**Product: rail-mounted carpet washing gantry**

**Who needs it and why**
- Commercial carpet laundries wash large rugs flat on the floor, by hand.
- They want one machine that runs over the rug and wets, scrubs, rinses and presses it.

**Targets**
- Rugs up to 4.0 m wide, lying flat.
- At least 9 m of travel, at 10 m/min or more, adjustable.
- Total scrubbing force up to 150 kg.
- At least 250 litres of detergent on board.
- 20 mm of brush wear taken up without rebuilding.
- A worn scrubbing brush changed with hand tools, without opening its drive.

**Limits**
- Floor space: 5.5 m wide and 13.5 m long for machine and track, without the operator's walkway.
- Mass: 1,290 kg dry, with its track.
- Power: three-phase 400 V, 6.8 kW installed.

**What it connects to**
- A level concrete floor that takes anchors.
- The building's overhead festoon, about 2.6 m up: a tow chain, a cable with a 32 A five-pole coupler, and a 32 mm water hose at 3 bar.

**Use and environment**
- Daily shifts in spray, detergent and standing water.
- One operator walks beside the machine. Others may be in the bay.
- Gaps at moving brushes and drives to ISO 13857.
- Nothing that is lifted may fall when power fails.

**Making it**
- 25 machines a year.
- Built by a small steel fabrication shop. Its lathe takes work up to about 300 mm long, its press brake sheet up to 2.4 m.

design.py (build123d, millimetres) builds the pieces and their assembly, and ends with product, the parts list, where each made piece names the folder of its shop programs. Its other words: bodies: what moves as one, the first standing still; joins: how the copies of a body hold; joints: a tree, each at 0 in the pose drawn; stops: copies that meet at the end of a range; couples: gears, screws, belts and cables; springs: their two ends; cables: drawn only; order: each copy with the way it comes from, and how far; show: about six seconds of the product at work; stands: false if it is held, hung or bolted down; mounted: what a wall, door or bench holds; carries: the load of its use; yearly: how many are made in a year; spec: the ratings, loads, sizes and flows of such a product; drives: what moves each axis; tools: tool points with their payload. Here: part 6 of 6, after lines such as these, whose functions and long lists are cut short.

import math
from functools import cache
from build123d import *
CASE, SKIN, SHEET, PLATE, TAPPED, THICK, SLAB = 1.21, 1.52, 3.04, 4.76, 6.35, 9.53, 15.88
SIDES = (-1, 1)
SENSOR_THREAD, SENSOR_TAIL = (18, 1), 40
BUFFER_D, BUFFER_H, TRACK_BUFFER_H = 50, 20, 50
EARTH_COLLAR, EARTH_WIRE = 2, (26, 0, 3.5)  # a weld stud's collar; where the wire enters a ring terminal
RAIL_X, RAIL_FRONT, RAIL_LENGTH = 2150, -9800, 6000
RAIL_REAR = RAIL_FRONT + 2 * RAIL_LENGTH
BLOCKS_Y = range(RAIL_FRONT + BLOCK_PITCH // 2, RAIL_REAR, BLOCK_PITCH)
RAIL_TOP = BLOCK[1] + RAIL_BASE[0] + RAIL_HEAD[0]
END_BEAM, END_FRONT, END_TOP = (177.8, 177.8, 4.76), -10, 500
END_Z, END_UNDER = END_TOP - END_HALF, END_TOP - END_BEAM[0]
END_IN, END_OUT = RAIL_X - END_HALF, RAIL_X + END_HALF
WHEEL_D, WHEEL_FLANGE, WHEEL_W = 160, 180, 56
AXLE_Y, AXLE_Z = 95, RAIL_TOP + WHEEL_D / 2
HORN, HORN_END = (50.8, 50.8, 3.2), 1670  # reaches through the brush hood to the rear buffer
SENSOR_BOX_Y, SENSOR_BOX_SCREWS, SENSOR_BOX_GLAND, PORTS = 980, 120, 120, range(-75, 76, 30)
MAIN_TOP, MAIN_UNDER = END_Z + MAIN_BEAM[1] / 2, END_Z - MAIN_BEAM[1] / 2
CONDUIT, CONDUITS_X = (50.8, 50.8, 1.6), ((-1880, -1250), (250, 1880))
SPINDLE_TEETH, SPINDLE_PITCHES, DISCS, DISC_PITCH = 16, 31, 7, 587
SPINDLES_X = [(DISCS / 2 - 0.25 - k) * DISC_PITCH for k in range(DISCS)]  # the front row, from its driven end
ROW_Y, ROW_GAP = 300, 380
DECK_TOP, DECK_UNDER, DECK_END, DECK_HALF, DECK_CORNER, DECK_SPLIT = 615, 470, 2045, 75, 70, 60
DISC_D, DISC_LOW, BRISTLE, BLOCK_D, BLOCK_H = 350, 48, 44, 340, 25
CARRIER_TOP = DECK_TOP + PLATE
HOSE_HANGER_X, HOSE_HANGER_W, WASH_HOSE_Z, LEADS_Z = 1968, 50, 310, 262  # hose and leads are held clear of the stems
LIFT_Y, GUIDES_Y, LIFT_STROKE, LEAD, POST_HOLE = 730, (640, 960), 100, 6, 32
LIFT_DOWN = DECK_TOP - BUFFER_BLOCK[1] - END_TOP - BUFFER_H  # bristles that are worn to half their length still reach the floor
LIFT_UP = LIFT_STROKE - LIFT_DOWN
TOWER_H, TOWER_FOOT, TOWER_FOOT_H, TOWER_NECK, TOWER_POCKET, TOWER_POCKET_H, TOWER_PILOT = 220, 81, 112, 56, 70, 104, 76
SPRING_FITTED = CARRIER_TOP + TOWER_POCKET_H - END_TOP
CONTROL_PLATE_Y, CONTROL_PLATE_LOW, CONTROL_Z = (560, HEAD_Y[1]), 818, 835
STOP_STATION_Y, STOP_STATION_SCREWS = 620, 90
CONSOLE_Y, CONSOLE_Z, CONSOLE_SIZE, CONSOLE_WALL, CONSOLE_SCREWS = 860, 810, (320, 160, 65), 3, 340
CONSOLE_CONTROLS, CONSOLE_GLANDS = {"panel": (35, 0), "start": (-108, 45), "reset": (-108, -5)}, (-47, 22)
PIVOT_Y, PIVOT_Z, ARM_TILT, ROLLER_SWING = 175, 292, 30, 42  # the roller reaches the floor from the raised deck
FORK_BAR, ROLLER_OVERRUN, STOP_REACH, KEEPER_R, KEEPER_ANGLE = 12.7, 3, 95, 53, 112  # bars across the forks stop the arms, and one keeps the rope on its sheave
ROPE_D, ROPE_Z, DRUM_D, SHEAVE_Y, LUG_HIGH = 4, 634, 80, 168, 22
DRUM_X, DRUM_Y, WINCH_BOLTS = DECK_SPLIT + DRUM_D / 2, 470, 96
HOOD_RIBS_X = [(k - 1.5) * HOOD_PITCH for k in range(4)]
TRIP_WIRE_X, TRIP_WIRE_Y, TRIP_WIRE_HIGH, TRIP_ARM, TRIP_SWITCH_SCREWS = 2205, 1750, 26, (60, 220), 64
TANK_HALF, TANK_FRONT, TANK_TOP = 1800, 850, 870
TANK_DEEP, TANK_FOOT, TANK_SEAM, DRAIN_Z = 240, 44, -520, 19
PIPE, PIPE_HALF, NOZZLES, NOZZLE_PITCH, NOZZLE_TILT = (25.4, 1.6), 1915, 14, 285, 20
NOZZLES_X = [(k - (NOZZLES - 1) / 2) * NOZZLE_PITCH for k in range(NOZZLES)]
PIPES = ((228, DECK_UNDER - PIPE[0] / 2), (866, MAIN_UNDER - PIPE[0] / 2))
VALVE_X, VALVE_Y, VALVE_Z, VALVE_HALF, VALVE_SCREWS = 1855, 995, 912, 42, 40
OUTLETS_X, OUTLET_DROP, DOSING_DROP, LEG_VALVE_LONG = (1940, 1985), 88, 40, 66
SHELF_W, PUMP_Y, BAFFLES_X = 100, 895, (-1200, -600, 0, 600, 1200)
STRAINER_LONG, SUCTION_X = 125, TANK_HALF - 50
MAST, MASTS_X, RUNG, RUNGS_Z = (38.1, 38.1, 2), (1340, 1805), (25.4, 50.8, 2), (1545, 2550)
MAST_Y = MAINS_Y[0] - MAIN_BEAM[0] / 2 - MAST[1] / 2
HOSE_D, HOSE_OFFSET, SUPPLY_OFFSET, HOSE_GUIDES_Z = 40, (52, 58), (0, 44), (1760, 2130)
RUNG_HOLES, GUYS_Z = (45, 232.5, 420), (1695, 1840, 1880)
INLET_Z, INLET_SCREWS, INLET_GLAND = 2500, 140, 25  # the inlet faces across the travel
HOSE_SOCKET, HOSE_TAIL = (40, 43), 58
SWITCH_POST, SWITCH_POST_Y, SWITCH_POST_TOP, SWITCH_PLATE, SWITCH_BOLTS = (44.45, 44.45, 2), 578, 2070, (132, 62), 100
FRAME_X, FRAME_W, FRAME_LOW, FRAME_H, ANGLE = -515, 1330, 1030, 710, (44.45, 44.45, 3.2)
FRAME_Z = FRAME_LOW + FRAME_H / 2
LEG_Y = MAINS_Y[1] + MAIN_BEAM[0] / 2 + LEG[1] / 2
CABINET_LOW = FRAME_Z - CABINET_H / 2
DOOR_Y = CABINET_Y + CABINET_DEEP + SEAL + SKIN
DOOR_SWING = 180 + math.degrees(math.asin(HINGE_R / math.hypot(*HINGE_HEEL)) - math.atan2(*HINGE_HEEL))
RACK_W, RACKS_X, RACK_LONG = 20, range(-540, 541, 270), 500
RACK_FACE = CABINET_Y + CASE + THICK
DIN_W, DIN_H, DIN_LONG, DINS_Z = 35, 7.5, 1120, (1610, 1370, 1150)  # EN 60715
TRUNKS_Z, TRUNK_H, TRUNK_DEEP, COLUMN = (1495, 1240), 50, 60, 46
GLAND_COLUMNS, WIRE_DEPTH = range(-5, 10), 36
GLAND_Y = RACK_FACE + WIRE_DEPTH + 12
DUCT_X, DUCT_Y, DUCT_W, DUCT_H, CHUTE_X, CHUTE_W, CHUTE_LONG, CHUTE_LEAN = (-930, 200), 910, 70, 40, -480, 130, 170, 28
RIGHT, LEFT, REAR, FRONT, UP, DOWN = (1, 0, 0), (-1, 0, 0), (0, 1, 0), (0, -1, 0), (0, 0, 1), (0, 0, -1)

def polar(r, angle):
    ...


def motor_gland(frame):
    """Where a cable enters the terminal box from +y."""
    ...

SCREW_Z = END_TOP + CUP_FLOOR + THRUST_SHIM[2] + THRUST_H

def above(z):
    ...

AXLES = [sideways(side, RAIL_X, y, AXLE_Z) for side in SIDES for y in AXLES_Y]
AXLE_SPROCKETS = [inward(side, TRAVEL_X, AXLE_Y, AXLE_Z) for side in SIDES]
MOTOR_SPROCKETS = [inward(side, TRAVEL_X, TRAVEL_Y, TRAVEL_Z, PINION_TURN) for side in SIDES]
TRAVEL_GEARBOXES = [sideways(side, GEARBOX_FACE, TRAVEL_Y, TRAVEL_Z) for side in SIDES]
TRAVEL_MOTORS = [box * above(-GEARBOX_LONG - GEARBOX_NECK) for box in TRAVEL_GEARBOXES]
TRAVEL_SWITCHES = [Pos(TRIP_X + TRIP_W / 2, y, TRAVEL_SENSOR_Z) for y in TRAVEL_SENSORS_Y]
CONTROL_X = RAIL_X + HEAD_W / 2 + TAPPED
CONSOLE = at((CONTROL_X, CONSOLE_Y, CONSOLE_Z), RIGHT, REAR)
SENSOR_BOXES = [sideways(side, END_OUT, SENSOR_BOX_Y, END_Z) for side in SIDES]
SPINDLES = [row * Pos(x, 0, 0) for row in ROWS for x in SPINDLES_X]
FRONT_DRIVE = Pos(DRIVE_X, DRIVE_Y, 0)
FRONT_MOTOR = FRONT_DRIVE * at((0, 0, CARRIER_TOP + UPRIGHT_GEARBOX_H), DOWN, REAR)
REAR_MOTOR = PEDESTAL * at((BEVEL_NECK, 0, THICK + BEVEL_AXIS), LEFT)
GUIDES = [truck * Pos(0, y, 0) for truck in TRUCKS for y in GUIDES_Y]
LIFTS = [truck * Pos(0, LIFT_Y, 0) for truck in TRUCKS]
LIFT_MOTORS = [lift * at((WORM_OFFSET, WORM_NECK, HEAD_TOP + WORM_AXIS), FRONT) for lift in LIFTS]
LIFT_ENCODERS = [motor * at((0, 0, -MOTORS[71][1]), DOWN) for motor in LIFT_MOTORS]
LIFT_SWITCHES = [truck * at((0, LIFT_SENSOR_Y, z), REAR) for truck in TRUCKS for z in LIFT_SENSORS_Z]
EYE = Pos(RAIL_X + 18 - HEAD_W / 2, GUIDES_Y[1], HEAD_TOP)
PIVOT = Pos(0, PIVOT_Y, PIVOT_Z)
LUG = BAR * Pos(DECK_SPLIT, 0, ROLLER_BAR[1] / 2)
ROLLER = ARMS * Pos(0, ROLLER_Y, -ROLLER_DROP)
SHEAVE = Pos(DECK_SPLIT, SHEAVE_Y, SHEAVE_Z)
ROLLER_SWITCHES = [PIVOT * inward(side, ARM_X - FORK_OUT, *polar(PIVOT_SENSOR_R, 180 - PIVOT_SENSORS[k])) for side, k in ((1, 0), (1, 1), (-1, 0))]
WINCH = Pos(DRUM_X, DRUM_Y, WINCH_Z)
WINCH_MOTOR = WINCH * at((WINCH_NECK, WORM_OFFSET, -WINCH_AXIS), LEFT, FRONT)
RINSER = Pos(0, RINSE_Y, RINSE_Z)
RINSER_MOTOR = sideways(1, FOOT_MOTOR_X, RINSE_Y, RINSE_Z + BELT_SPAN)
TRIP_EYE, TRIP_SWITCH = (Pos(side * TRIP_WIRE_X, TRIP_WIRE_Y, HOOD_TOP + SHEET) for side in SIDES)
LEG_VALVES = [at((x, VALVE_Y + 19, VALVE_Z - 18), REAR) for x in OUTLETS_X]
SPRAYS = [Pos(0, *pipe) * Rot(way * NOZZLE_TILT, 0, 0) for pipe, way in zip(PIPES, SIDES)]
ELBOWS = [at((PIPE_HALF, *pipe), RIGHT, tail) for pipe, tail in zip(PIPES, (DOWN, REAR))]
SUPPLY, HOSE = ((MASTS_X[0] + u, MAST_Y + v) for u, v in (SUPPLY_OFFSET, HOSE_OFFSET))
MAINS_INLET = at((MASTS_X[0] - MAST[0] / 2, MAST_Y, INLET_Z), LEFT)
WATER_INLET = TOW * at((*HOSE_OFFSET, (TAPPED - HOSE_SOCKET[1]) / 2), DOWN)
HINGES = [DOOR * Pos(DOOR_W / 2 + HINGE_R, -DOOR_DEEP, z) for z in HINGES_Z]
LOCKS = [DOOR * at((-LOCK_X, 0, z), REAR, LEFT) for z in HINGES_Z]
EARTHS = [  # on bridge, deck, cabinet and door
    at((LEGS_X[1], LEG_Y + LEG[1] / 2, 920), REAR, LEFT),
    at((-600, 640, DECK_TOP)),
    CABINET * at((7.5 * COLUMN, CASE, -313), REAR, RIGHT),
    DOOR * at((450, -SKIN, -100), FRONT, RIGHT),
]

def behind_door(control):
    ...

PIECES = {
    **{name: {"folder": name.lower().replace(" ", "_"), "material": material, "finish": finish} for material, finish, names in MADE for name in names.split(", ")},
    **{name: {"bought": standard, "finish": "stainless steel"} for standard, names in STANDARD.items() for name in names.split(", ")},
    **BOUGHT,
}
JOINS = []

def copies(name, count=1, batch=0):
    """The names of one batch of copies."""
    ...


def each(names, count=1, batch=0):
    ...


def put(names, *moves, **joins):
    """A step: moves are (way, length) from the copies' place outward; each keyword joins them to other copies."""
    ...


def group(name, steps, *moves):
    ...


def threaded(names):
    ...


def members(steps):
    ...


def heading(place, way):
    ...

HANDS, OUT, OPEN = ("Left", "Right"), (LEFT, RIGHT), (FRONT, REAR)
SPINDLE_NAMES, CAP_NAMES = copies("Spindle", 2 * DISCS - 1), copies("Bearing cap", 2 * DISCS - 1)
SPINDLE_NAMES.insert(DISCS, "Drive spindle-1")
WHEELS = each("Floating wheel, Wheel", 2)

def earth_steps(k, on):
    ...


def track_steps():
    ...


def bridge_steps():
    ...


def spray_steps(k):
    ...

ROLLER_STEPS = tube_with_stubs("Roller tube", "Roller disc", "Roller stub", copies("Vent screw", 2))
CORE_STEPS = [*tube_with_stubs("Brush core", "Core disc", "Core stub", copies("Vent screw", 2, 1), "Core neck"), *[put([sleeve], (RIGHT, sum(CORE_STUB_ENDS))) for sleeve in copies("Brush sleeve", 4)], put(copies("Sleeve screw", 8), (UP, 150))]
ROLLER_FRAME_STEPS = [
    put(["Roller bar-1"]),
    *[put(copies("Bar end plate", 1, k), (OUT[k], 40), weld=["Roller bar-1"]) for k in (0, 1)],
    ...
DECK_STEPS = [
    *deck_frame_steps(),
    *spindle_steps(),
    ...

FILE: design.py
BRUSH_STEPS = [
    *[put(each("Brush block, Brush bristles", DISCS, row), (DOWN, 10), (OPEN[row], 900)) for row in (0, 1)],
    put(copies("Brush bolt", 8 * DISCS), (UP, 30)),
    *group("rinsing brush", CORE_STEPS, (REAR, 300)),
    *[put(names, (OUT[k], 200)) for k in (0, 1) for names in (each("Core bearing, Core bearing ring", 1, k), copies("Core bearing bolt", 4, k))],
    *[put(copies(name, 4, k), (OUT[1 - k], 40)) for k in (0, 1) for name in ("Core bearing washer", "Core bearing nut")],
    *[put(copies("Core grub screw", 1, k), (OPEN[k], 40)) for k in (0, 1)],
    put(copies("Motor stud", 4), (UP, 40)),
    put(copies("Motor nut", 4), (UP, 60)),
    put(each("Rinsing motor, Rinsing motor shaft"), (UP, 100)),
    put(copies("Motor nut", 4, 1), (UP, 14)),
    put(["Belt guard back-1"], (RIGHT, 100)),
    put(copies("Guard pillar", 2, 2), (RIGHT, 60)),
    put(["Pulley key-1"], (UP, 20)),
    put(each("Brush pulley, Motor pulley"), (RIGHT, 100)),
    put(copies("Pulley set screw", 2), (FRONT, 100)),
    threaded(["V-belt-1"]),  # laid over the pulleys with the motor let down
    *group("belt guard", [put(["Belt guard face-1"]), *[put([rim], (LEFT, 120), weld=["Belt guard face-1"]) for rim in copies("Belt guard rim", 2)]], (RIGHT, 150)),
    put(copies("Guard bolt", 2, 2), (RIGHT, 40)),
    put(["Guard plug-1"], (RIGHT, 40), press=["Belt guard face-1"]),
]


def hood_steps():
    ends = each("Left brush hood, Right brush hood")
    lengths = [ends[0], *copies("Middle brush hood", len(HOOD_RIBS_X) - 1), ends[1]]
    hood = [put(ends[:1])]
    for rib, before, length in zip(copies("Hood rib", len(HOOD_RIBS_X)), lengths, lengths[1:]):
        hood += [put([rib], (RIGHT, 60), weld=[before]), put([length], (RIGHT, 60), weld=[before, rib])]
    hood += [
        *[put(copies("Hood end", 1, k), (OUT[k], 60), weld=[ends[k]]) for k in (0, 1)],
        *[put(copies("Flap rivet nut", 2, k), (OUT[k], 30), crimp=copies("Hood end", 1, k)) for k in (0, 1)],
        put(copies("Trip wire arm", 2), (UP, 60), weld=ends),
        put(["Eye bolt-2", "Trip wire switch-1"], (UP, 60)),
        put(copies("Trip switch screw", 2), (UP, 80)),
        put(["Eye nut-2", *copies("Trip switch nut", 2)], (DOWN, 30)),
    ]
    fixed = [put(copies("Hood bolt", len(HOOD_RIBS_X)), (RIGHT, 30), (UP, 150), (REAR, 700)), *[put(copies("Hood screw", 2, k), (OUT[k], 40)) for k in (0, 1)]]
    fixed += [put(copies("Hood flap", 1, k), (OUT[k], 20), (UP, 160), (FRONT, 80), (OUT[k], 300)) for k in (0, 1)]
    fixed += [put(copies("Flap screw", 2, k), (OUT[k], 30), (FRONT, 80), (OUT[k], 300)) for k in (0, 1)]
    return [*group("hood", hood, (REAR, 470), (UP, 600)), *fixed]


def control_steps():
    lid = [
        put(["Console lid-1"]),
        put([*copies("Push button", 2), "Touch panel-1"], (RIGHT, 60)),
        put(copies("Button contacts", 2) + copies("Panel screw", 4), (LEFT, 60)),
    ]
    box = [put(["Console box-1"]), put(["Console terminals-1"], (RIGHT, 80)), put(copies("Strip screw", 2), (RIGHT, 80))]
    for end in (0, 1):
        box += [put(copies("Console gland", 1, end), (OPEN[end], 30)), put(copies("Console gland nut", 1, end), (OPEN[1 - end], 20), (RIGHT, 80))]
    return [
        *[put(each("Stop station, Stop mushroom", 1, k), (OUT[k], 100)) for k in (0, 1)],
        *group("console", box, (RIGHT, 100)),
        put(copies("Control screw", 6)[:2], (LEFT, 100)),
        put(copies("Control screw", 6)[2:], (RIGHT, 100)),
        *group("console lid", lid, (RIGHT, 100)),
        put(copies("Lid screw", 4), (RIGHT, 60)),
    ]


def lift_head_steps(k):
    head = copies("Lift head", 1, k)
    fitted = [put(head), put(each("Head rib, Control plate, Lift switch bracket", 1, k), (DOWN, 80), weld=head)]
    fitted += [put(copies("Lift sensor", 2, k), (REAR, 60)), put(copies("Sensor nut", 2, k), (FRONT, 60))]
    return [
        *group(f"lift head {k + 1}", fitted, (UP, 160), (REAR, 200)),
        put(copies("Guide post bolt", 2, 2 + k), (UP, 60)),
        put(each("Lift gearbox, Lift motor, Lift encoder, Lift output", 1, k), (UP, 200)),
        put(copies("Lift gearbox bolt", 4, k), (DOWN, 80), (LEFT, 200)),
    ]


def travel_drive_steps(k):
    face = copies("Chain guard face", 1, k)
    return [
        put(copies("Gearbox stud", 4, k), (UP, 40)),
        put(copies("Gearbox nut", 4, k), (UP, 60)),
        put(each("Travel gearbox, Travel motor, Travel output", 1, k), (UP, 100), (FRONT, 400)),
        put(copies("Gearbox nut", 4, 2 + k), (UP, 32)),
        put(copies("Chain guard back", 1, k), (OUT[k], 100)),
        put(copies("Guard pillar", 2, k), (OUT[k], 60)),
        put(copies("Travel key", 1, k), (UP, 20)),
        put(each("Axle sprocket, Motor sprocket", 1, k), (OUT[k], 100)),
        put(copies("Travel set screw", 1, k), (heading(AXLE_SPROCKETS[k], FRONT), 40)),
        put(copies("Travel set screw", 1, 2 + k), (heading(MOTOR_SPROCKETS[k], FRONT), 40)),
        threaded(copies("Travel chain", 1, k)),
        *group(f"chain guard {k + 1}", [put(face), *[put([rim], (OUT[1 - k], 120), weld=face) for rim in copies("Chain guard rim", 2, k)]], (OUT[k], 150)),
        put(copies("Guard bolt", 2, k), (OUT[k], 40)),
    ]


def tank_steps():
    bottoms, tops, baffles = each("Short tank shell, Long tank shell"), ["Short tank shell-2", "Filler shell-1"], copies("Tank baffle", len(BAFFLES_X))
    return [
        put(bottoms[:1]),
        put(bottoms[1:], (RIGHT, 60), weld=bottoms[:1]),
        put(baffles, (FRONT, 300), weld=[bottoms[x > TANK_SEAM] for x in BAFFLES_X]),
        put(tops[:1], (FRONT, 300), weld=bottoms[:1]),
        put(tops[1:], (FRONT, 300), weld=[bottoms[1], tops[0]]),
        *[put(copies("Tank end", 1, k), (OUT[k], 60), weld=[bottoms[k], tops[k]]) for k in (0, 1)],
        *[put(copies("Drain coupling", 1, k), (OUT[k], 60), weld=copies("Tank end", 1, k)) for k in (0, 1)],
        put(["Valve shelf-1"], (RIGHT, 60), weld=["Tank end-2"]),
        put(each("Cable duct, Cable chute, Filler neck"), (UP, 200), weld=tops[1:]),
        *group("valve", [put(["Water valve-1"]), put(["Strainer-1"], (LEFT, 40)), put(["Water manifold-1", *copies("Leg valve", 2)], (RIGHT, 40))], (UP, 100)),
        put(each("Dosing pump, Tube grommet"), (UP, 100)),
        put(copies("Shelf screw", 4), (DOWN, 40)),
        *[put(copies("Drain plug", 1, k), (OUT[k], 60)) for k in (0, 1)],
    ]


def cabinet_steps():
    devices = each("Earth leakage breaker, Phase relay, Control breaker, Inverter, Power supply, PLC, Safety relay")
    rows = (
        [*devices[:3], *copies("Motor breaker", 7)],
        [*devices[3:5], *copies("Contactor", 6), *copies("Reversing contactor", 3), *copies("Overload relay", 2)],
        [*devices[5:], *copies("Terminal block", len(GLAND_COLUMNS))],
    )
    door = [
        put(["Cabinet door-1"]),
        *[put(copies("Door side", 1, k), (OUT[k], 40), weld=["Cabinet door-1"]) for k in (0, 1)],
        put(copies("Hinge socket half", 2), (RIGHT, 40), weld=["Door side-2"]),
        *earth_steps(3, "Cabinet door-1"),
        put(copies("Lock barrel", 2), (REAR, 60)),
        put(copies("Lock nut", 2), (FRONT, 60)),
        put(copies("Lock plug", 2), (FRONT, 60)),  # it comes in the barrel, and only its cam is screwed on here
        put(each("Isolator handle, Stop button") + copies("Lock handle", 2), (REAR, 60)),
        put(each("Isolator, Stop contacts"), (FRONT, 60)),
    ]
    return [
        put(["Cabinet shell-1"]),
        *[put(copies("Cabinet side", 1, k), (OUT[k], 40), weld=["Cabinet shell-1"]) for k in (0, 1)],
        put(copies("Rack upright", len(RACKS_X)), (REAR, 300), weld=["Cabinet shell-1"]),
        put(copies("Mouth rail", 2), (REAR, 100), weld=["Cabinet shell-1"]),
        *[put(copies("Mouth stile", 1, k), (REAR, 100), weld=[*copies("Cabinet side", 1, k), *copies("Mouth rail", 2)]) for k in (0, 1)],
        put(copies("Door keeper", 2), (REAR, 100), weld=["Cabinet side-1"]),
        put(copies("Hinge pin half", 2), (RIGHT, 40), weld=["Cabinet side-2"]),
        *earth_steps(2, "Cabinet shell-1"),
        put(copies("Cable gland", len(GLAND_COLUMNS)), (DOWN, 40)),
        put(copies("Gland nut", len(GLAND_COLUMNS)), (UP, 35), (REAR, 200)),
        put(copies("DIN rail", 3) + copies("Wiring trunk", 2), (REAR, 300)),
        put(copies("Rack screw", 5 * len(RACKS_X)), (REAR, 300)),
        *[put(row, (REAR, 300), snap=copies("DIN rail", 1, k)) for k, row in enumerate(rows)],
    ], door


def topside_steps():
    cabinet, door = cabinet_steps()
    post = [put(["Post foot-1"]), put(["Switch post-1"], (UP, 40), weld=["Post foot-1"]), put(["Post top-1"], (UP, 40), weld=["Switch post-1"])]
    return [
        *[put(copies(name, 2), (UP, 30), press=copies("Hose guide", 2)) for name in ("Cable grommet", "Hose grommet")],
        put(copies("Mast end cap", 2), (UP, 30), press=each("Left mast upright, Right mast upright")),
        put(["Mains inlet-1"], (LEFT, 60)),
        put(copies("Inlet screw", 2), (LEFT, 60)),
        put(["Hose tail-1"], (DOWN, 40)),
        put(["Cable clamp-1"], (UP, 60)),
        put(copies("Clamp bolt", 2), (UP, 60)),
        *group("tank", tank_steps(), (UP, 700), (LEFT, 4500)),
        put(copies("Tank screw", 4), (UP, 40)),
        put(["Filler cap-1"], (UP, 60), rests=["Filler neck-1"]),
        *group("switch post", post, (UP, 300)),
        put(copies("Post bolt", 2), (UP, 40)),
        put(["Overtravel switch-1"], (UP, 40)),
        put(copies("Overtravel screw", 2), (UP, 60)),
        *group("cabinet", cabinet, (REAR, 100)),
        put(copies("Cabinet screw", 4), (FRONT, 60)),
        put(copies("Cabinet screw", 2, 2), (DOWN, 60)),
        *[put(copies(name, 4)[end::2], (REAR, 100), (way, 40), (REAR, 200)) for name in ("Sealing washer", "Cabinet nut") for end, way in enumerate((UP, DOWN))],
        *[put(copies(name, 2, 2), (UP, 40), (REAR, 200)) for name in ("Sealing washer", "Cabinet nut")],
        put(["Door seal-1"], (REAR, 60), glue=["Cabinet shell-1"]),
        {"group": "door", "steps": door},
        {**put(["@door"], (UP, 30), (REAR, 100)), "turn": {"at": list(HINGES[0].position), "axis": DOWN, "angle": 90}},  # hung and shut with both locks turned open
    ]


GANTRY_STEPS = [
    *group("bridge", [*bridge_steps(), *spray_steps(1)], (UP, 600)),
    *group("deck", DECK_STEPS, (UP, 900), (FRONT, 1800)),
    *lift_head_steps(0),
    *lift_head_steps(1),
    put(["Eye bolt-1"], (UP, 40)),
    put(["Eye nut-1"], (DOWN, 20)),
    *travel_drive_steps(0),
    *travel_drive_steps(1),
    *topside_steps(),
    *control_steps(),
    *BRUSH_STEPS,
    *hood_steps(),
]


# What moves: each body with the hinge that it turns on, as (copies, on, at, axis)


def axle_parts(k):
    return [WHEELS[k], *each("Wheel key, Wheel circlip, Link key, Link sprocket, Link set screw", 1, k), f"Wheel circlip-{k + 5}", *each("Axle bearing ring, Axle grub screw", 4, k // 2)[k % 2 :: 2]]


def spindle_parts(k):
    turning = "Spindle stem, Stem bolt, Stem nut, Spindle flange, Splash ring, Spindle bearing ring, Spindle grub screw, Spindle key, Spindle sprocket, Spindle set screw, Thrust sleeve, Top bearing inner ring, Brush block, Brush bristles"
    driven = [*each("Spindle foot, Coupling key, Jaw coupling, Rear row output"), *copies("Coupling set screw", 2)]
    return [SPINDLE_NAMES[k], *each(turning, 1, k), *copies("Brush bolt", 4, k), *(driven if k == DISCS else [])]


DISC_NAMES = ["rear discs" if k == DISCS else f"disc {k + 1}" for k in range(2 * DISCS)]
TURNING = {
    "rear wheels": ([*axle_parts(1), *axle_parts(3), *each("Rear axle, Cross bolt, Cross nut", 2), "Cross shaft-1"], "gantry", AXLES[3], RIGHT),
    **{name: (spindle_parts(k), "deck", SPINDLES[k] * above(DECK_UNDER), UP) for k, name in enumerate(DISC_NAMES)},
    "front discs": (each("Front row output, Drive sprocket, Drive set screw"), "deck", FRONT_DRIVE * above(CARRIER_TOP), UP),
    "roller": ([*members(ROLLER_STEPS), *each("Roller bearing ring, Roller grub screw", 2)], "roller frame", ROLLER, RIGHT),
    "winch": (each("Winch output, Rope drum, Drum set screw"), "deck", WINCH, UP),
    "sheave": (["Rope sheave-1"], "deck", SHEAVE, RIGHT),
    "rinsing brush": ([*members(CORE_STEPS), *each("Core bearing ring, Core grub screw", 2), *each("Pulley key, Brush pulley, Pulley set screw")], "deck", RINSER, RIGHT),
    "rinsing motor": ([*each("Rinsing motor shaft, Motor pulley"), "Pulley set screw-2"], "deck", RINSER_MOTOR, RIGHT),
}
for k, hand in enumerate(("left", "right")):
    TURNING[f"{hand} front wheel"] = ([*axle_parts(2 * k), *each("Front axle, Travel key, Axle sprocket, Travel set screw", 1, k)], "gantry", AXLES[2 * k], RIGHT)
    TURNING[f"{hand} travel drive"] = ([*each("Travel output, Motor sprocket", 1, k), f"Travel set screw-{k + 3}"], "gantry", TRAVEL_GEARBOXES[k], RIGHT)
    TURNING[f"{hand} screw"] = (each("Lead screw, Lift output, Thrust bearing ring", 1, k), "gantry", LIFTS[k] * above(SCREW_Z), UP)

LOCK_NAMES = ("lower lock", "upper lock")
DOOR_STEPS = next(step["steps"] for step in GANTRY_STEPS if step.get("group") == "door")
BODIES = {**{name: turning[0] for name, turning in TURNING.items()}, **{name: each("Lock plug, Lock handle", 1, k) for k, name in enumerate(LOCK_NAMES)}}
for body, steps in (("door", DOOR_STEPS), ("roller frame", ROLLER_FRAME_STEPS), ("deck", DECK_STEPS + BRUSH_STEPS), ("gantry", GANTRY_STEPS)):
    taken = set().union(*BODIES.values())
    BODIES[body] = [name for name in members(steps) if name not in taken]

TRAVEL = (RAIL_FRONT + TRACK_BUFFER_H - END_FRONT + PLATE, RAIL_REAR - TRACK_BUFFER_H - HORN_END)
ROPE_EYE = (LUG * above(LUG_HIGH)).position
LOWERED_EYE = (PIVOT * Rot(ROLLER_SWING, 0, 0) * Pos(ROPE_EYE - PIVOT.position)).position
WINCH_RATIO = math.degrees(((LOWERED_EYE - SHEAVE.position).length - (ROPE_EYE - SHEAVE.position).length) / (DRUM_D / 2)) / ROLLER_SWING
JOINTS = [
    {"name": "travel", "type": "slide", "on": "track", "moves": "gantry", "at": [RAIL_X, AXLE_Y, RAIL_TOP], "axis": REAR, "range": TRAVEL, "lifts_off": True},
    {"name": "brush lift", "type": "slide", "on": "gantry", "moves": "deck", "at": [RAIL_X, GUIDES_Y[0], CARRIER_TOP + TOWER_H], "axis": UP, "range": [-LIFT_DOWN, LIFT_UP]},
    {"name": "roller lift", "type": "hinge", "on": "deck", "moves": "roller frame", "at": list(PIVOT.position), "axis": RIGHT, "range": [-ROLLER_OVERRUN, ROLLER_SWING], "after": {"brush lift": LIFT_UP}},  # a sensor ends its rise and the rug its fall, at any height of the deck
    {"name": "door", "type": "hinge", "on": "gantry", "moves": "door", "at": list(HINGES[0].position), "axis": DOWN, "range": [0, DOOR_SWING], "lifts_off": True, "after": dict.fromkeys(LOCK_NAMES, 90)},
    *[{"name": name, "type": "hinge", "on": "door", "moves": name, "at": list(lock.position), "axis": REAR, "range": [0, 90], "holds_by": each("Lock plug, Lock barrel", 1, k)} for k, (name, lock) in enumerate(zip(LOCK_NAMES, LOCKS))],
    *[{"name": name, "type": "hinge", "on": on, "moves": name, "at": list(place.position), "axis": axis} for name, (_, on, place, axis) in TURNING.items()],
]


def belt(follows, drive, wheels, name):
    return {"follows": follows, "drive": drive, "between": wheels, "belt": name}


COUPLES = [
    {"follows": "rear wheels", "drive": "travel", "ratio": -360 / math.pi / WHEEL_D, "between": ["Wheel-2", "Rail head-4"], "friction": True},
    belt(DISC_NAMES[0], "front discs", ["Spindle sprocket-1", "Drive sprocket-1"], "Drive chain-1"),
    *[belt(DISC_NAMES[k], DISC_NAMES[k - 1], [f"Spindle sprocket-{k + 1}", f"Spindle sprocket-{k}"], f"Spindle chain-{k - k // DISCS}") for k in range(2 * DISCS) if k % DISCS],
    belt("rinsing motor", "rinsing brush", ["Motor pulley-1", "Brush pulley-1"], "V-belt-1"),
    {"follows": "winch", "drive": "roller lift", "ratio": WINCH_RATIO, "cable": True},  # the mean ratio of a taut rope; on the rug it hangs slack
]
for k, hand in enumerate(("left", "right")):
    COUPLES += [
        belt(f"{hand} front wheel", "rear wheels", copies("Link sprocket", 2, k), f"Link chain-{k + 1}"),
        belt(f"{hand} travel drive", f"{hand} front wheel", each("Motor sprocket, Axle sprocket", 1, k), f"Travel chain-{k + 1}"),
        {"follows": f"{hand} screw", "drive": "brush lift", "ratio": -360 / LEAD, "between": each("Lead screw, Lead nut", 1, k), "unit": True},
    ]




def cable(d, *way, bend=4, finish="black rubber"):
    """A cable through corner points, rounded by bend diameters; a body's name among them holds the points that follow."""
    points = []
    for item in way:
        if isinstance(item, str):
            body = item
        else:
            points.append((body, Vector(item)))
    runs = [b - a for (_, a), (_, b) in zip(points, points[1:])]
    wanted = [0, *[bend * d * math.tan(math.radians(a.get_angle(b) / 2)) + 1 for a, b in zip(runs, runs[1:])], 0]
    share = [min(1, (run.length - 1) / (a + b or 1)) for run, a, b in zip(runs, wanted, wanted[1:])]
    through = [(*points[0], runs[0])]
    for k, (body, corner) in enumerate(points[1:-1]):
        reach = wanted[k + 1] * min(share[k : k + 2])
        through += [(body, corner - runs[k].normalized() * reach, runs[k]), (body, corner + runs[k + 1].normalized() * reach, runs[k + 1])]
    through.append((*points[-1], runs[-1]))
    return {"d": d, "finish": finish, "through": [[body, [round(c, 2) for c in p], [round(c, 4) for c in run.normalized()]] for body, p, run in through]}


def gland(place, frame, side, out=0):
    """A motor's cable gland on one side of its terminal box, or a point so far in front of it."""
    x, y, z = motor_gland(frame)
    return tuple((place * Pos(x, side * (y + out), z)).position)


def tail(place, out=0):
    return tuple((place * above(SENSOR_TAIL + out)).position)


def from_cabinet(column, z):
    x = FRAME_X + column * COLUMN
    return ["gantry", (x, GLAND_Y, DINS_Z[2] - 30), (x, GLAND_Y, z)]


def through_conduit(k, column, lane):
    """From the cabinet to the outer end of a conduit, in one of its four lanes."""
    side, (near, far) = SIDES[k], CONDUITS_X[k][:: SIDES[k]]
    high, y, z = END_Z + 33 - 22 * lane, LEG_Y + 11 * SIDES[lane % 2], END_Z - 11 * SIDES[lane // 2]
    return [*from_cabinet(column, high), (near - side * 190, GLAND_Y, high), (near - side * 40, y, z), (far + side * (50 + 25 * (lane // 2)), y, z)]


def up_to(way, z):
    return [*way, (*way[-1][:2], z)]


def port(k, number, end, out=0):
    return tuple((SENSOR_BOXES[k] * Pos(end * (50 + out), -SIDES[k] * PORTS[number], 16)).position)


def side_cables(k):
    side, plug_x = SIDES[k], END_OUT + 16
    box, travel, lift = (through_conduit(k, SIDE_COLUMNS[k][lane], lane) for lane in (1, 2, 3))
    travel_gland, lift_gland = gland(TRAVEL_MOTORS[k], 71, -side), gland(LIFT_MOTORS[k], 71, side)
    on_side, rear = END_TOP - 20, travel_gland[1] + 45

    def here(*points):
        return [(side * x, y, z) for x, y, z in points]

    return [
        cable(9, *up_to(box, END_TOP + 30), *here((plug_x - 60, 1205, END_TOP + 30), (plug_x, 1205, END_TOP + 30), (plug_x, 1160, END_Z), (plug_x, SENSOR_BOX_Y + SENSOR_BOX_GLAND, END_Z))),
        cable(10, *up_to(travel, END_TOP + 24), *here((END_OUT + 12, 1150, END_TOP + 24), (END_OUT + 7, 1080, on_side), (END_OUT + 7, 380, on_side), (2272, rear, on_side), (2272, rear, travel_gland[2])), (travel_gland[0], rear, travel_gland[2]), travel_gland),
        cable(10, *up_to(lift, lift_gland[2]), (lift[-1][0], *lift_gland[1:]), lift_gland),
        *[
            cable(5, "gantry", tail(switch), tail(switch, 30 + 12 * n), *here((2312, *tail(switch, 30 + 12 * n)[1:]), (2312, tail(switch, 30 + 12 * n)[1], 700), (2312, *port(k, 2 + n, 1, 70)[1:])), port(k, 2 + n, 1, 70), port(k, 2 + n, 1))
            for n, switch in enumerate([*LIFT_SWITCHES[2 * k : 2 * k + 2], LIFT_ENCODERS[k]])
        ],
    ]


def control_cables():
    """The left stop has a cable of its own. One cable of many cores feeds the console's terminals, and from them the right stop."""
    left, right = (up_to(through_conduit(k, SIDE_COLUMNS[k][0], 0), CONSOLE_Z + CONSOLE_GLANDS[0]) for k in (0, 1))
    (y, z), x, (low, deep) = left[-1][1:], CONTROL_X + 16, CONSOLE_GLANDS

    def within(*points):
        return [(CONSOLE * Pos(point)).position for point in points]

    buttons = [within((u + 18, v, deep + 3), (-20 * n, v, deep + 3), (-20 * n, low + 10, deep + 3)) for n, (u, v) in enumerate(CONSOLE_CONTROLS.values()) if n]
    panel = within((*CONSOLE_CONTROLS["panel"], CONSOLE_SIZE[2] + CONSOLE_WALL - 14), (*CONSOLE_CONTROLS["panel"], deep), (CONSOLE_CONTROLS["panel"][0], low + 10, deep))
    return [
        cable(7, *left, (-x, y, z), (-x, STOP_STATION_Y, z - 12), (-x, STOP_STATION_Y, CONTROL_Z - 54)),
        cable(10, *right, (CONTROL_X + deep, y, z), *within((50, low, deep))),
        cable(6, "gantry", *within((-50, low, deep)), (CONTROL_X + deep, STOP_STATION_Y + 45, z), (x, STOP_STATION_Y, z - 10), (x, STOP_STATION_Y, CONTROL_Z - 54)),
        *[cable(4, "gantry", *way, finish="dark grey plastic") for way in (*buttons, panel)],
    ]


def roller_lead(switch, k, number):
    """From a roller sensor through the hangers, and in a slack bow under the main beam to its distribution box."""
    side, z = SIDES[k], LEADS_Z + 9 - 6 * number
    x, (out, y, _) = side * HOSE_HANGER_X, tail(switch, 24)
    hung = [(out, y + 70, z), (x, ROW_Y - 30, z), (x, ROW_Y + ROW_GAP - 40, z)]
    return cable(5, "deck", tail(switch), tail(switch, 24), *hung, (x, 740, 205), "gantry", (side * 2000, 880 + 20 * number, 215), (side * 2100, port(k, number, -1)[1], 300), port(k, number, -1, 61), port(k, number, -1))


def guy(x, z, y):
    """A rope that is lashed round an upright and led to the eye bolt."""
    turns = [polar(29.7, 45), *[polar(42, -90 * n) for n in range(12)]]
    lashing = [(x + u, MAST_Y + v, z - 2.2 * n) for n, (u, v) in enumerate(turns)]
    return cable(8, "gantry", *lashing, (EYE * Pos(0, y, 54)).position, finish="#b3aea6 plastic")


def to_deck(column, y, z):
    """From the cabinet over the tank, down the chute and in a slack bow to a lane between the deck beams."""
    x, over = CHUTE_X + 22 * (max(column, -1) - 1), TANK_TOP + 15
    start = from_cabinet(column, over)
    return [*start, (start[-1][0], 1085, over), (x, 990, over), (x, TANK_FRONT - 7, over), (x, 750, 710), "deck", (x, y, 690), (x, y, z)]


def inside(d, *points):
    """Wiring in the cabinet, through (column, z) at the depth of the terminals, or (column, z, depth)."""
    return cable(d, "gantry", *[(FRAME_X + p[0] * COLUMN, RACK_FACE + (*p, WIRE_DEPTH)[2], p[1]) for p in points], finish="dark grey plastic")


def across(d, start, end, z, deep):
    """Wires from one (column, z) to another, along the height z."""
    return inside(d, (*start, deep), (start[0], z, deep), (end[0], z, deep), (*end, deep))


def from_door(lane, x, z, column, terminal):
    """Along the door to its hinges, through a hanging loop, and back along the rack to a terminal's top."""
    loop_x, end_x, door_y, rack_y = FRAME_X + 572 + 9 * lane, FRAME_X + column * COLUMN, DOOR_Y - 85, RACK_FACE + WIRE_DEPTH
    run, low = max(terminal + 24, TRUNKS_Z[1]), CABINET_LOW + 50
    return [(x, door_y, z), (loop_x, door_y, z), (loop_x, door_y, FRAME_Z - 140), "gantry", (loop_x, door_y, low), (loop_x, rack_y, low), (loop_x, rack_y, run), (end_x, rack_y, run), (end_x, rack_y, terminal)]


def door_lead(lane, d, control, deep, column, terminal):
    start = (behind_door(control) * above(deep)).position
    return cable(d, "door", start, *from_door(lane, start.X, start.Z, column, terminal), finish="dark grey plastic")


def earth_wire(*way):
    return cable(6, *way, finish="#86a82c plastic")


FRONT_GLAND, REAR_GLAND = gland(FRONT_MOTOR, 100, -1), gland(REAR_MOTOR, 100, 1)
RINSER_GLAND, WINCH_GLAND = gland(RINSER_MOTOR, 90, 1), gland(WINCH_MOTOR, 63, -1)
SWITCH_GLAND = (22 - RAIL_X, SWITCH_POST_Y + 37, SWITCH_POST_TOP + TAPPED + 24)
INLET = (VALVE_X - VALVE_HALF - STRAINER_LONG, VALVE_Y, VALVE_Z)
ROPE_BEND = (DECK_SPLIT, SHEAVE_Y - 17, ROPE_Z + 0.2)
TOPS, BOTTOMS = ([z + end * high / 2 for z, high in zip(DINS_Z, (90, 78, 60))] for end in (1, -1))
BRIDGE_EARTH, DECK_EARTH, CABINET_EARTH, DOOR_EARTH = ((earth * above(EARTH_COLLAR) * Pos(EARTH_WIRE)).position for earth in EARTHS)
EARTH_X, SIDE_COLUMNS = FRAME_X + 9 * COLUMN, (range(-4, 0), range(7, 3, -1))
LOGIC_TOP, LOGIC_BOTTOM = DINS_Z[2] + 45, DINS_Z[2] - 45  # the terminals of PLC and safety relay
MAINS_GLAND, DECK_SHEATH = (MAINS_INLET * Pos(-61, 0, INLET_GLAND)).position, "#b9b6a4 plastic"
CABLES = [
    cable(13, *from_cabinet(8, 885), (FRAME_X + 8 * COLUMN, 1065, 885), (SUPPLY[0], 1065, 885), (*SUPPLY, 885), (*SUPPLY, HOSE_GUIDES_Z[1] + 50), (MAINS_GLAND.X, SUPPLY[1], 2280), MAINS_GLAND - Vector(0, 0, 60), MAINS_GLAND),
    *side_cables(0),
    *side_cables(1),
    *control_cables(),
    cable(11, *to_deck(0, 430, 527), (-1780, 430, 527), (-1780, 430, 640), (-1780, 805, 640), (-1780, 805, 1000), gland(REAR_MOTOR, 100, 1, 55), REAR_GLAND, finish=DECK_SHEATH),
    cable(10, *to_deck(1, WINCH_GLAND[1], WINCH_GLAND[2] - 45), gland(WINCH_MOTOR, 63, -1, 45), WINCH_GLAND, finish=DECK_SHEATH),
    cable(11, *to_deck(2, 388, 515), (450, 388, 515), (600, 410, 515), (1860, 410, 515), (1860, 410, 700), gland(FRONT_MOTOR, 100, -1, 75), FRONT_GLAND, finish=DECK_SHEATH),
    cable(10, *to_deck(3, 388, 540), (450, 388, 540), (600, 440, 540), (1760, 440, 540), (1760, 440, 695), (2045, 560, 695), (2045, 700, 682), (2045, 1320, 682), (2045, 1320, 790), gland(RINSER_MOTOR, 90, 1, 60), RINSER_GLAND, finish=DECK_SHEATH),
    *[cable(5, "gantry", tail(switch), tail(switch, 90), port(1, 5 * n, -1, 86), port(1, 5 * n, -1)) for n, switch in enumerate(TRAVEL_SWITCHES)],
    *[roller_lead(switch, k, number) for switch, k, number in zip(ROLLER_SWITCHES, (1, 1, 0), (1, 2, 1))],
    cable(5, "gantry", (VALVE_X + 22, PUMP_Y - 46, TANK_TOP + 20), (VALVE_X + 22, 815, TANK_TOP + 20), (VALVE_X + 22, 815, 531), (2050, 868, 531), (END_OUT + 16, 868, 531), port(1, 0, 1, 70), port(1, 0, 1)),
    cable(5, "gantry", (VALVE_X, VALVE_Y + 40, VALVE_Z + 46), (VALVE_X, 1110, VALVE_Z + 46), (VALVE_X, 1110, 700), (VALVE_X, 915, 531), port(1, 1, 1, 70), port(1, 1, 1)),
    *[
        cable(5, "gantry", (valve * above(LEG_VALVE_LONG)).position, (x, 1105, valve.position.Z), (x, 1105, 820), (1905 - 12 * n, 1005, 560), (1905 - 12 * n, 1005, 235), (2040, 1060, 235), (2100, port(1, 3 + n, -1)[1] - 8, 300), port(1, 3 + n, -1, 61), port(1, 3 + n, -1))
        for n, (x, valve) in enumerate(zip(OUTLETS_X, LEG_VALVES))
    ],
    cable(5, "gantry", *[(TRIP_SWITCH * Pos(-28, y, 16)).position for y in (-36, -480)], port(1, 5, 1, 56), port(1, 5, 1)),
    cable(6, "gantry", SWITCH_GLAND, (SWITCH_GLAND[0], 650, SWITCH_GLAND[2]), (SWITCH_GLAND[0], 640, 1900), (-2050, 640, 940), (-2312, 640, 940), (-2312, *port(0, 0, 1, 70)[1:]), port(0, 0, 1, 70), port(0, 0, 1), finish="grey rubber"),
    # In the cabinet: sets of wires from the supply through the switchgear to each terminal block
    door_lead(0, 5, "isolator", 60, 8, TOPS[2]),
    door_lead(1, 5, "isolator", 60, 8, TOPS[0]),
    door_lead(2, 4, "stop", 46, 7, TOPS[2]),
    *[inside(6, (k, BOTTOMS[0]), (k, TOPS[1])) for k in (*range(-1, 5), 8)],
    *[inside(6, (k, BOTTOMS[1]), (k, TOPS[2])) for k in range(-2, 6)],
    *[inside(5, (k, BOTTOMS[0]), (k, DINS_Z[1] + high / 2)) for k, high in ((-6, 142), (-8, 125))],
    inside(5, (8, BOTTOMS[1]), (8, 1305), (7, 1305), (7, BOTTOMS[1])),
    inside(5, (7, TOPS[1]), (7, TRUNKS_Z[0]), (5, TRUNKS_Z[0]), (5, TOPS[0] + 22), (4.1, TOPS[0] + 22), (4.1, TOPS[0])),  # main contactors to the motor breakers
    *[inside(4, (a + 0.1, TOPS[0]), (a + 0.1, TOPS[0] + 22), (b - 0.1, TOPS[0] + 22), (b - 0.1, TOPS[0])) for a, b in zip((-6, *range(-1, 4)), range(-1, 5))],
    inside(4, (7.5, BOTTOMS[0], 16), (7.5, TRUNKS_Z[0], 16), (-8, TRUNKS_Z[0], 16), (-8, BOTTOMS[0], 16)),
    *[inside(5, (-6, DINS_Z[1] - 71, deep), (-6, 1278, deep), (k, 1278, deep), (k, BOTTOMS[1], deep)) for k, deep in ((-2, 48), (5, 24))],
    across(4, (-6, BOTTOMS[0]), (-3, TOPS[1]), TRUNKS_Z[0], 48),  # the inverter's breaker to the brakes' contactor
    across(2.5, (-5.4, DINS_Z[1] - 71), (-3.4, BOTTOMS[1]), 1287, 36),  # the inverter's relay to that contactor's coil
    *[across(3, (column, BOTTOMS[1]), (k, TOPS[2]), z, 42) for column, k, z in ((-3.2, -2, 1296), (-2.8, 5, 1312))],  # to both travel brakes
    across(3, (7.7, BOTTOMS[0]), (6.1, BOTTOMS[0]), BOTTOMS[0] - 25, 50),  # the phase relay senses ahead of the main contactors
    across(3, (6, BOTTOMS[0]), (7, TOPS[1]), TRUNKS_Z[0] + 12, 24),  # its contact lies in their coil circuit
    inside(4, (-8, DINS_Z[1] - 62.5), (-8, LOGIC_TOP)),  # 24 V to the PLC
    across(3, (-8, DINS_Z[1] - 62.5), (-6, LOGIC_TOP), TRUNKS_Z[1], 72),  # 24 V to the safety relay
    *[across(4, (-6, LOGIC_TOP), (k, TOPS[2]), TRUNKS_Z[1] - 16, deep) for k, deep in ((-4, 36), (-3, 42), (6, 20), (7, 26))],  # safety relay: left stop; overtravel switch; trip wire, valves and pump; other stops and reset
    *[across(3, (-6, LOGIC_TOP), (k, BOTTOMS[1]), TRUNKS_Z[1] + 16, deep) for k, deep in ((7, 52), (8, 60))],  # safety relay: coil and mirror contact of each main contactor
    across(3, (-6, LOGIC_BOTTOM), (-7.5, LOGIC_BOTTOM), LOGIC_BOTTOM - 20, 36),  # safety relay to PLC
    *[across(4, (-7.5, LOGIC_TOP), (k, TOPS[2]), TRUNKS_Z[1] - 8, deep) for k, deep in ((-3, 31), (6, 15), (7, 47))],  # PLC: both distribution boxes and the console
    *[across(2.5, (-8.5, LOGIC_TOP), (k, BOTTOMS[1]), TRUNKS_Z[1] + 8, 18 + 3 * k) for k in range(-1, 5)],  # PLC: the coils of each motor's contactor
    across(3, (-9, LOGIC_TOP), (-6.5, DINS_Z[1] - 71), TRUNKS_Z[1] + 16, 44),  # PLC: the inverter
    # Earth: the mounting rail links the earth terminals of all blocks
    earth_wire(*from_cabinet(9, BRIDGE_EARTH.Z), BRIDGE_EARTH),
    earth_wire(*to_deck(-5, DECK_EARTH.Y, DECK_EARTH.Z), DECK_EARTH),

    earth_wire("gantry", CABINET_EARTH, (EARTH_X, RACK_FACE + 16, CABINET_EARTH.Z), (EARTH_X, RACK_FACE + 16, BOTTOMS[2])),
    earth_wire("door", DOOR_EARTH, DOOR_EARTH + Vector(40, 0, 0), *from_door(3, DOOR_EARTH.X + 40, DOOR_EARTH.Z, 9, TOPS[2])),
    # Water and detergent
    cable(HOSE_D, "gantry", (WATER_INLET * above(HOSE_TAIL)).position, (*HOSE, 1680), (1225, VALVE_Y, 1400), (1170, VALVE_Y, VALVE_Z), INLET, bend=7, finish="#9da19f plastic"),
    cable(25, "gantry", (OUTLETS_X[0], VALVE_Y, VALVE_Z - OUTLET_DROP), (OUTLETS_X[0], VALVE_Y, PIPES[1][1]), (OUTLETS_X[0], PIPES[1][0] + 50, PIPES[1][1])),
    cable(25, "gantry", (OUTLETS_X[1], VALVE_Y, VALVE_Z - OUTLET_DROP), (OUTLETS_X[1], VALVE_Y, 230), "deck", *[(HOSE_HANGER_X, y, WASH_HOSE_Z) for y in (640, 360)], (OUTLETS_X[0], PIPES[0][0], WASH_HOSE_Z), (OUTLETS_X[0], PIPES[0][0], PIPES[0][1] - 50)),
    cable(8, "gantry", (SUCTION_X, PUMP_Y, MAIN_TOP + 12), (SUCTION_X, PUMP_Y, VALVE_Z), (VALVE_X - 50, PUMP_Y, VALVE_Z), finish="white plastic"),
    cable(8, "gantry", (VALVE_X + 50, PUMP_Y, VALVE_Z), (VALVE_X + 70, PUMP_Y, VALVE_Z), *[(OUTLETS_X[1], y, VALVE_Z - DOSING_DROP) for y in (PUMP_Y, VALVE_Y - 36)], finish="white plastic"),
    # The roller's wire rope, the trip wire and the mast's guys
    cable(ROPE_D, "winch", (DECK_SPLIT, DRUM_Y, ROPE_Z), "deck", ROPE_BEND, "roller frame", ROPE_EYE + (Vector(ROPE_BEND) - ROPE_EYE).normalized() * 17, bend=DRUM_D / 2 / ROPE_D - 0.6, finish="stainless steel"),
    cable(4, "gantry", (TRIP_EYE * Pos(27, 0, TRIP_WIRE_HIGH)).position, (TRIP_SWITCH * Pos(-70, 0, TRIP_WIRE_HIGH)).position, finish="#c0281e plastic"),
    *[guy(MASTS_X[k], z, y) for k, z, y in zip((0, 1, 1), GUYS_Z, (0, -8, 8))],
]

product = {
    "name": "Rail-mounted carpet washing gantry",
    "yearly": 25,
    "pieces": PIECES,
    "order": [*track_steps(), *GANTRY_STEPS],
    "joins": JOINS,
    "bodies": {"track": copies("Rail base", 4), **BODIES},
    "joints": JOINTS,
    "couples": COUPLES,
    "stops": [  # travel and both lifts have the same stops on the left, and sensors halt them before these meet
        {"joint": "travel", "at": TRAVEL[0], "between": ["Beam cap-3", "Track buffer-2"]},
        {"joint": "travel", "at": TRAVEL[1], "between": ["Horn plate-2", "Track buffer-4"]},
        {"joint": "brush lift", "at": -LIFT_DOWN, "between": ["Buffer block-2", "Deck buffer-2"]},
        {"joint": "brush lift", "at": LIFT_UP, "between": ["Floating bush-3", "Lift head-2"]},
        {"joint": "roller lift", "at": -ROLLER_OVERRUN, "between": ["Roller arm-2", "Fork bar-2"]},
        {"joint": "door", "at": DOOR_SWING, "between": ["Door side-2", "Hinge pin half-1"]},
    ],
    "springs": [
        {"copy": name, "from": ["gantry", list((guide * above(END_TOP)).position)], "to": ["deck", list((guide * above(END_TOP + SPRING_FITTED)).position)]}
        for name, guide in zip(copies("Deck spring", 2), GUIDES[::2])
    ],
    "drives": [
        {"joint": "travel", "by": ["Travel gearbox-2", "Travel output-2"], "rated": 3600, "peak": 5400, "speed": 183},  # the force of the left and the right drive together
        {"joint": "brush lift", "by": ["Lift gearbox-2", "Lift output-2"], "rated": 18000, "peak": 30000, "speed": 9},  # the force of both screws together
        {"joint": "front discs", "by": ["Front row gearbox-1", "Front row output-1"], "rated": 140, "peak": 280, "speed": 858},
        {"joint": "rear discs", "by": ["Rear row gearbox-1", "Rear row output-1"], "rated": 135, "peak": 270, "speed": 858},
        {"joint": "roller lift", "by": ["Winch gearbox-1", "Winch output-1"], "rated": 700, "peak": 1000, "speed": 4},
        {"joint": "rinsing brush", "by": ["Rinsing motor-1", "Rinsing motor shaft-1"], "rated": 19, "peak": 36, "speed": 2185},
    ],
    "tools": [{"on": "Brush block-4", "at": [SPINDLES_X[3], ROW_Y, DISC_LOW], "payload_kg": 150}],
    # Supply: 3 x 400 V with neutral and earth, 17.6 A with all motors on, from a 32 A inlet in 5 x 2.5 mm2, through isolator, 20 A earth leakage breaker and two main contactors.
    # 24 V, 5 A from the power supply, 4.3 A used: PLC, panel, safety relay, coils, sensors, encoders, three valves 1.1 A, pump 0.9 A.
    # Travel brakes 2 x 0.1 A: from the inverter's breaker, behind the main contactors, through a contactor that the inverter's relay holds in.
    # Travel motors 2 x 1.1 A: inverter, an overload relay each. Lift motors 2 x 1.1 A and winch 0.6 A: breaker and reversing contactor each.
    # Disc motors 2 x 4.9 A and rinsing motor 2.1 A: breaker and contactor each. Each motor has a cable of 4 x 1.5 mm2 with its earth; those of the travel motors have 7 x 1.5 mm2, for the brakes.
    # Right distribution box: two travel, two lift and two roller sensors and the lift encoder to PLC inputs; main, wash and rinse valves and pump from PLC outputs; the trip wire's switch.
    # Left distribution box: two lift sensors, the lift encoder, a second upper roller sensor, and the overtravel switch, whose strikers belong to the building.
    # Console: touch panel and start to the PLC, reset to the safety relay.
    # The PLC counts both lift encoders from the upper sensors. While start is held it runs the deck to the height set on the panel, lets the side that leads by 1 mm wait, and stops both at 2 mm.
    # Past the lower roller sensor the winch runs on for a time that follows from the deck's height, which leaves 25 mm of slack. Unless the roller is up, the gantry travels only rearward.
    # Three stop buttons, the trip wire and the overtravel switch open the safety relay, which drops both main contactors, the valves and the pump. The travel brakes then close.
    "cables": CABLES,
    "show": [
        {"move": {"brush lift": -47}, "seconds": 1},
        {"move": {"travel": -1400, "front discs": 1440, "rear discs": -1440, "rinsing brush": 2160}, "seconds": 2.5, "steady": True},
        {"move": {"brush lift": 17}, "seconds": 0.8},
        {"move": {"roller lift": 38}, "seconds": 0.8},
        {"move": {"travel": 0, "roller": -1050}, "seconds": 2, "steady": True},
        {"move": {"roller lift": 0}, "seconds": 0.7},
    ],
    "carries": [{"on": ["Short tank shell-1", "Long tank shell-1"], "newtons": 3200}],  # a full tank
    "stands": False,
    "mounted": copies("Rail block", 2 * len(BLOCKS_Y)),
    "spec": {
        "grams": 1290000,
        "volts": 400,
        "watts": 6800,
        "flows": [  # each spray pipe, from its hose tail to the farthest nozzle, ahead of its orifice of 2
            {"of": "water", "bar": 3, "in": list((elbow * Pos(45, 0, OUTLETS_X[0] - PIPE_HALF)).position), "out": list((spray * Pos(NOZZLES_X[0], 0, -PIPE[0] / 2 - 8)).position), "bore": 6}
            for elbow, spray in zip(ELBOWS, SPRAYS)
        ],
    },
}
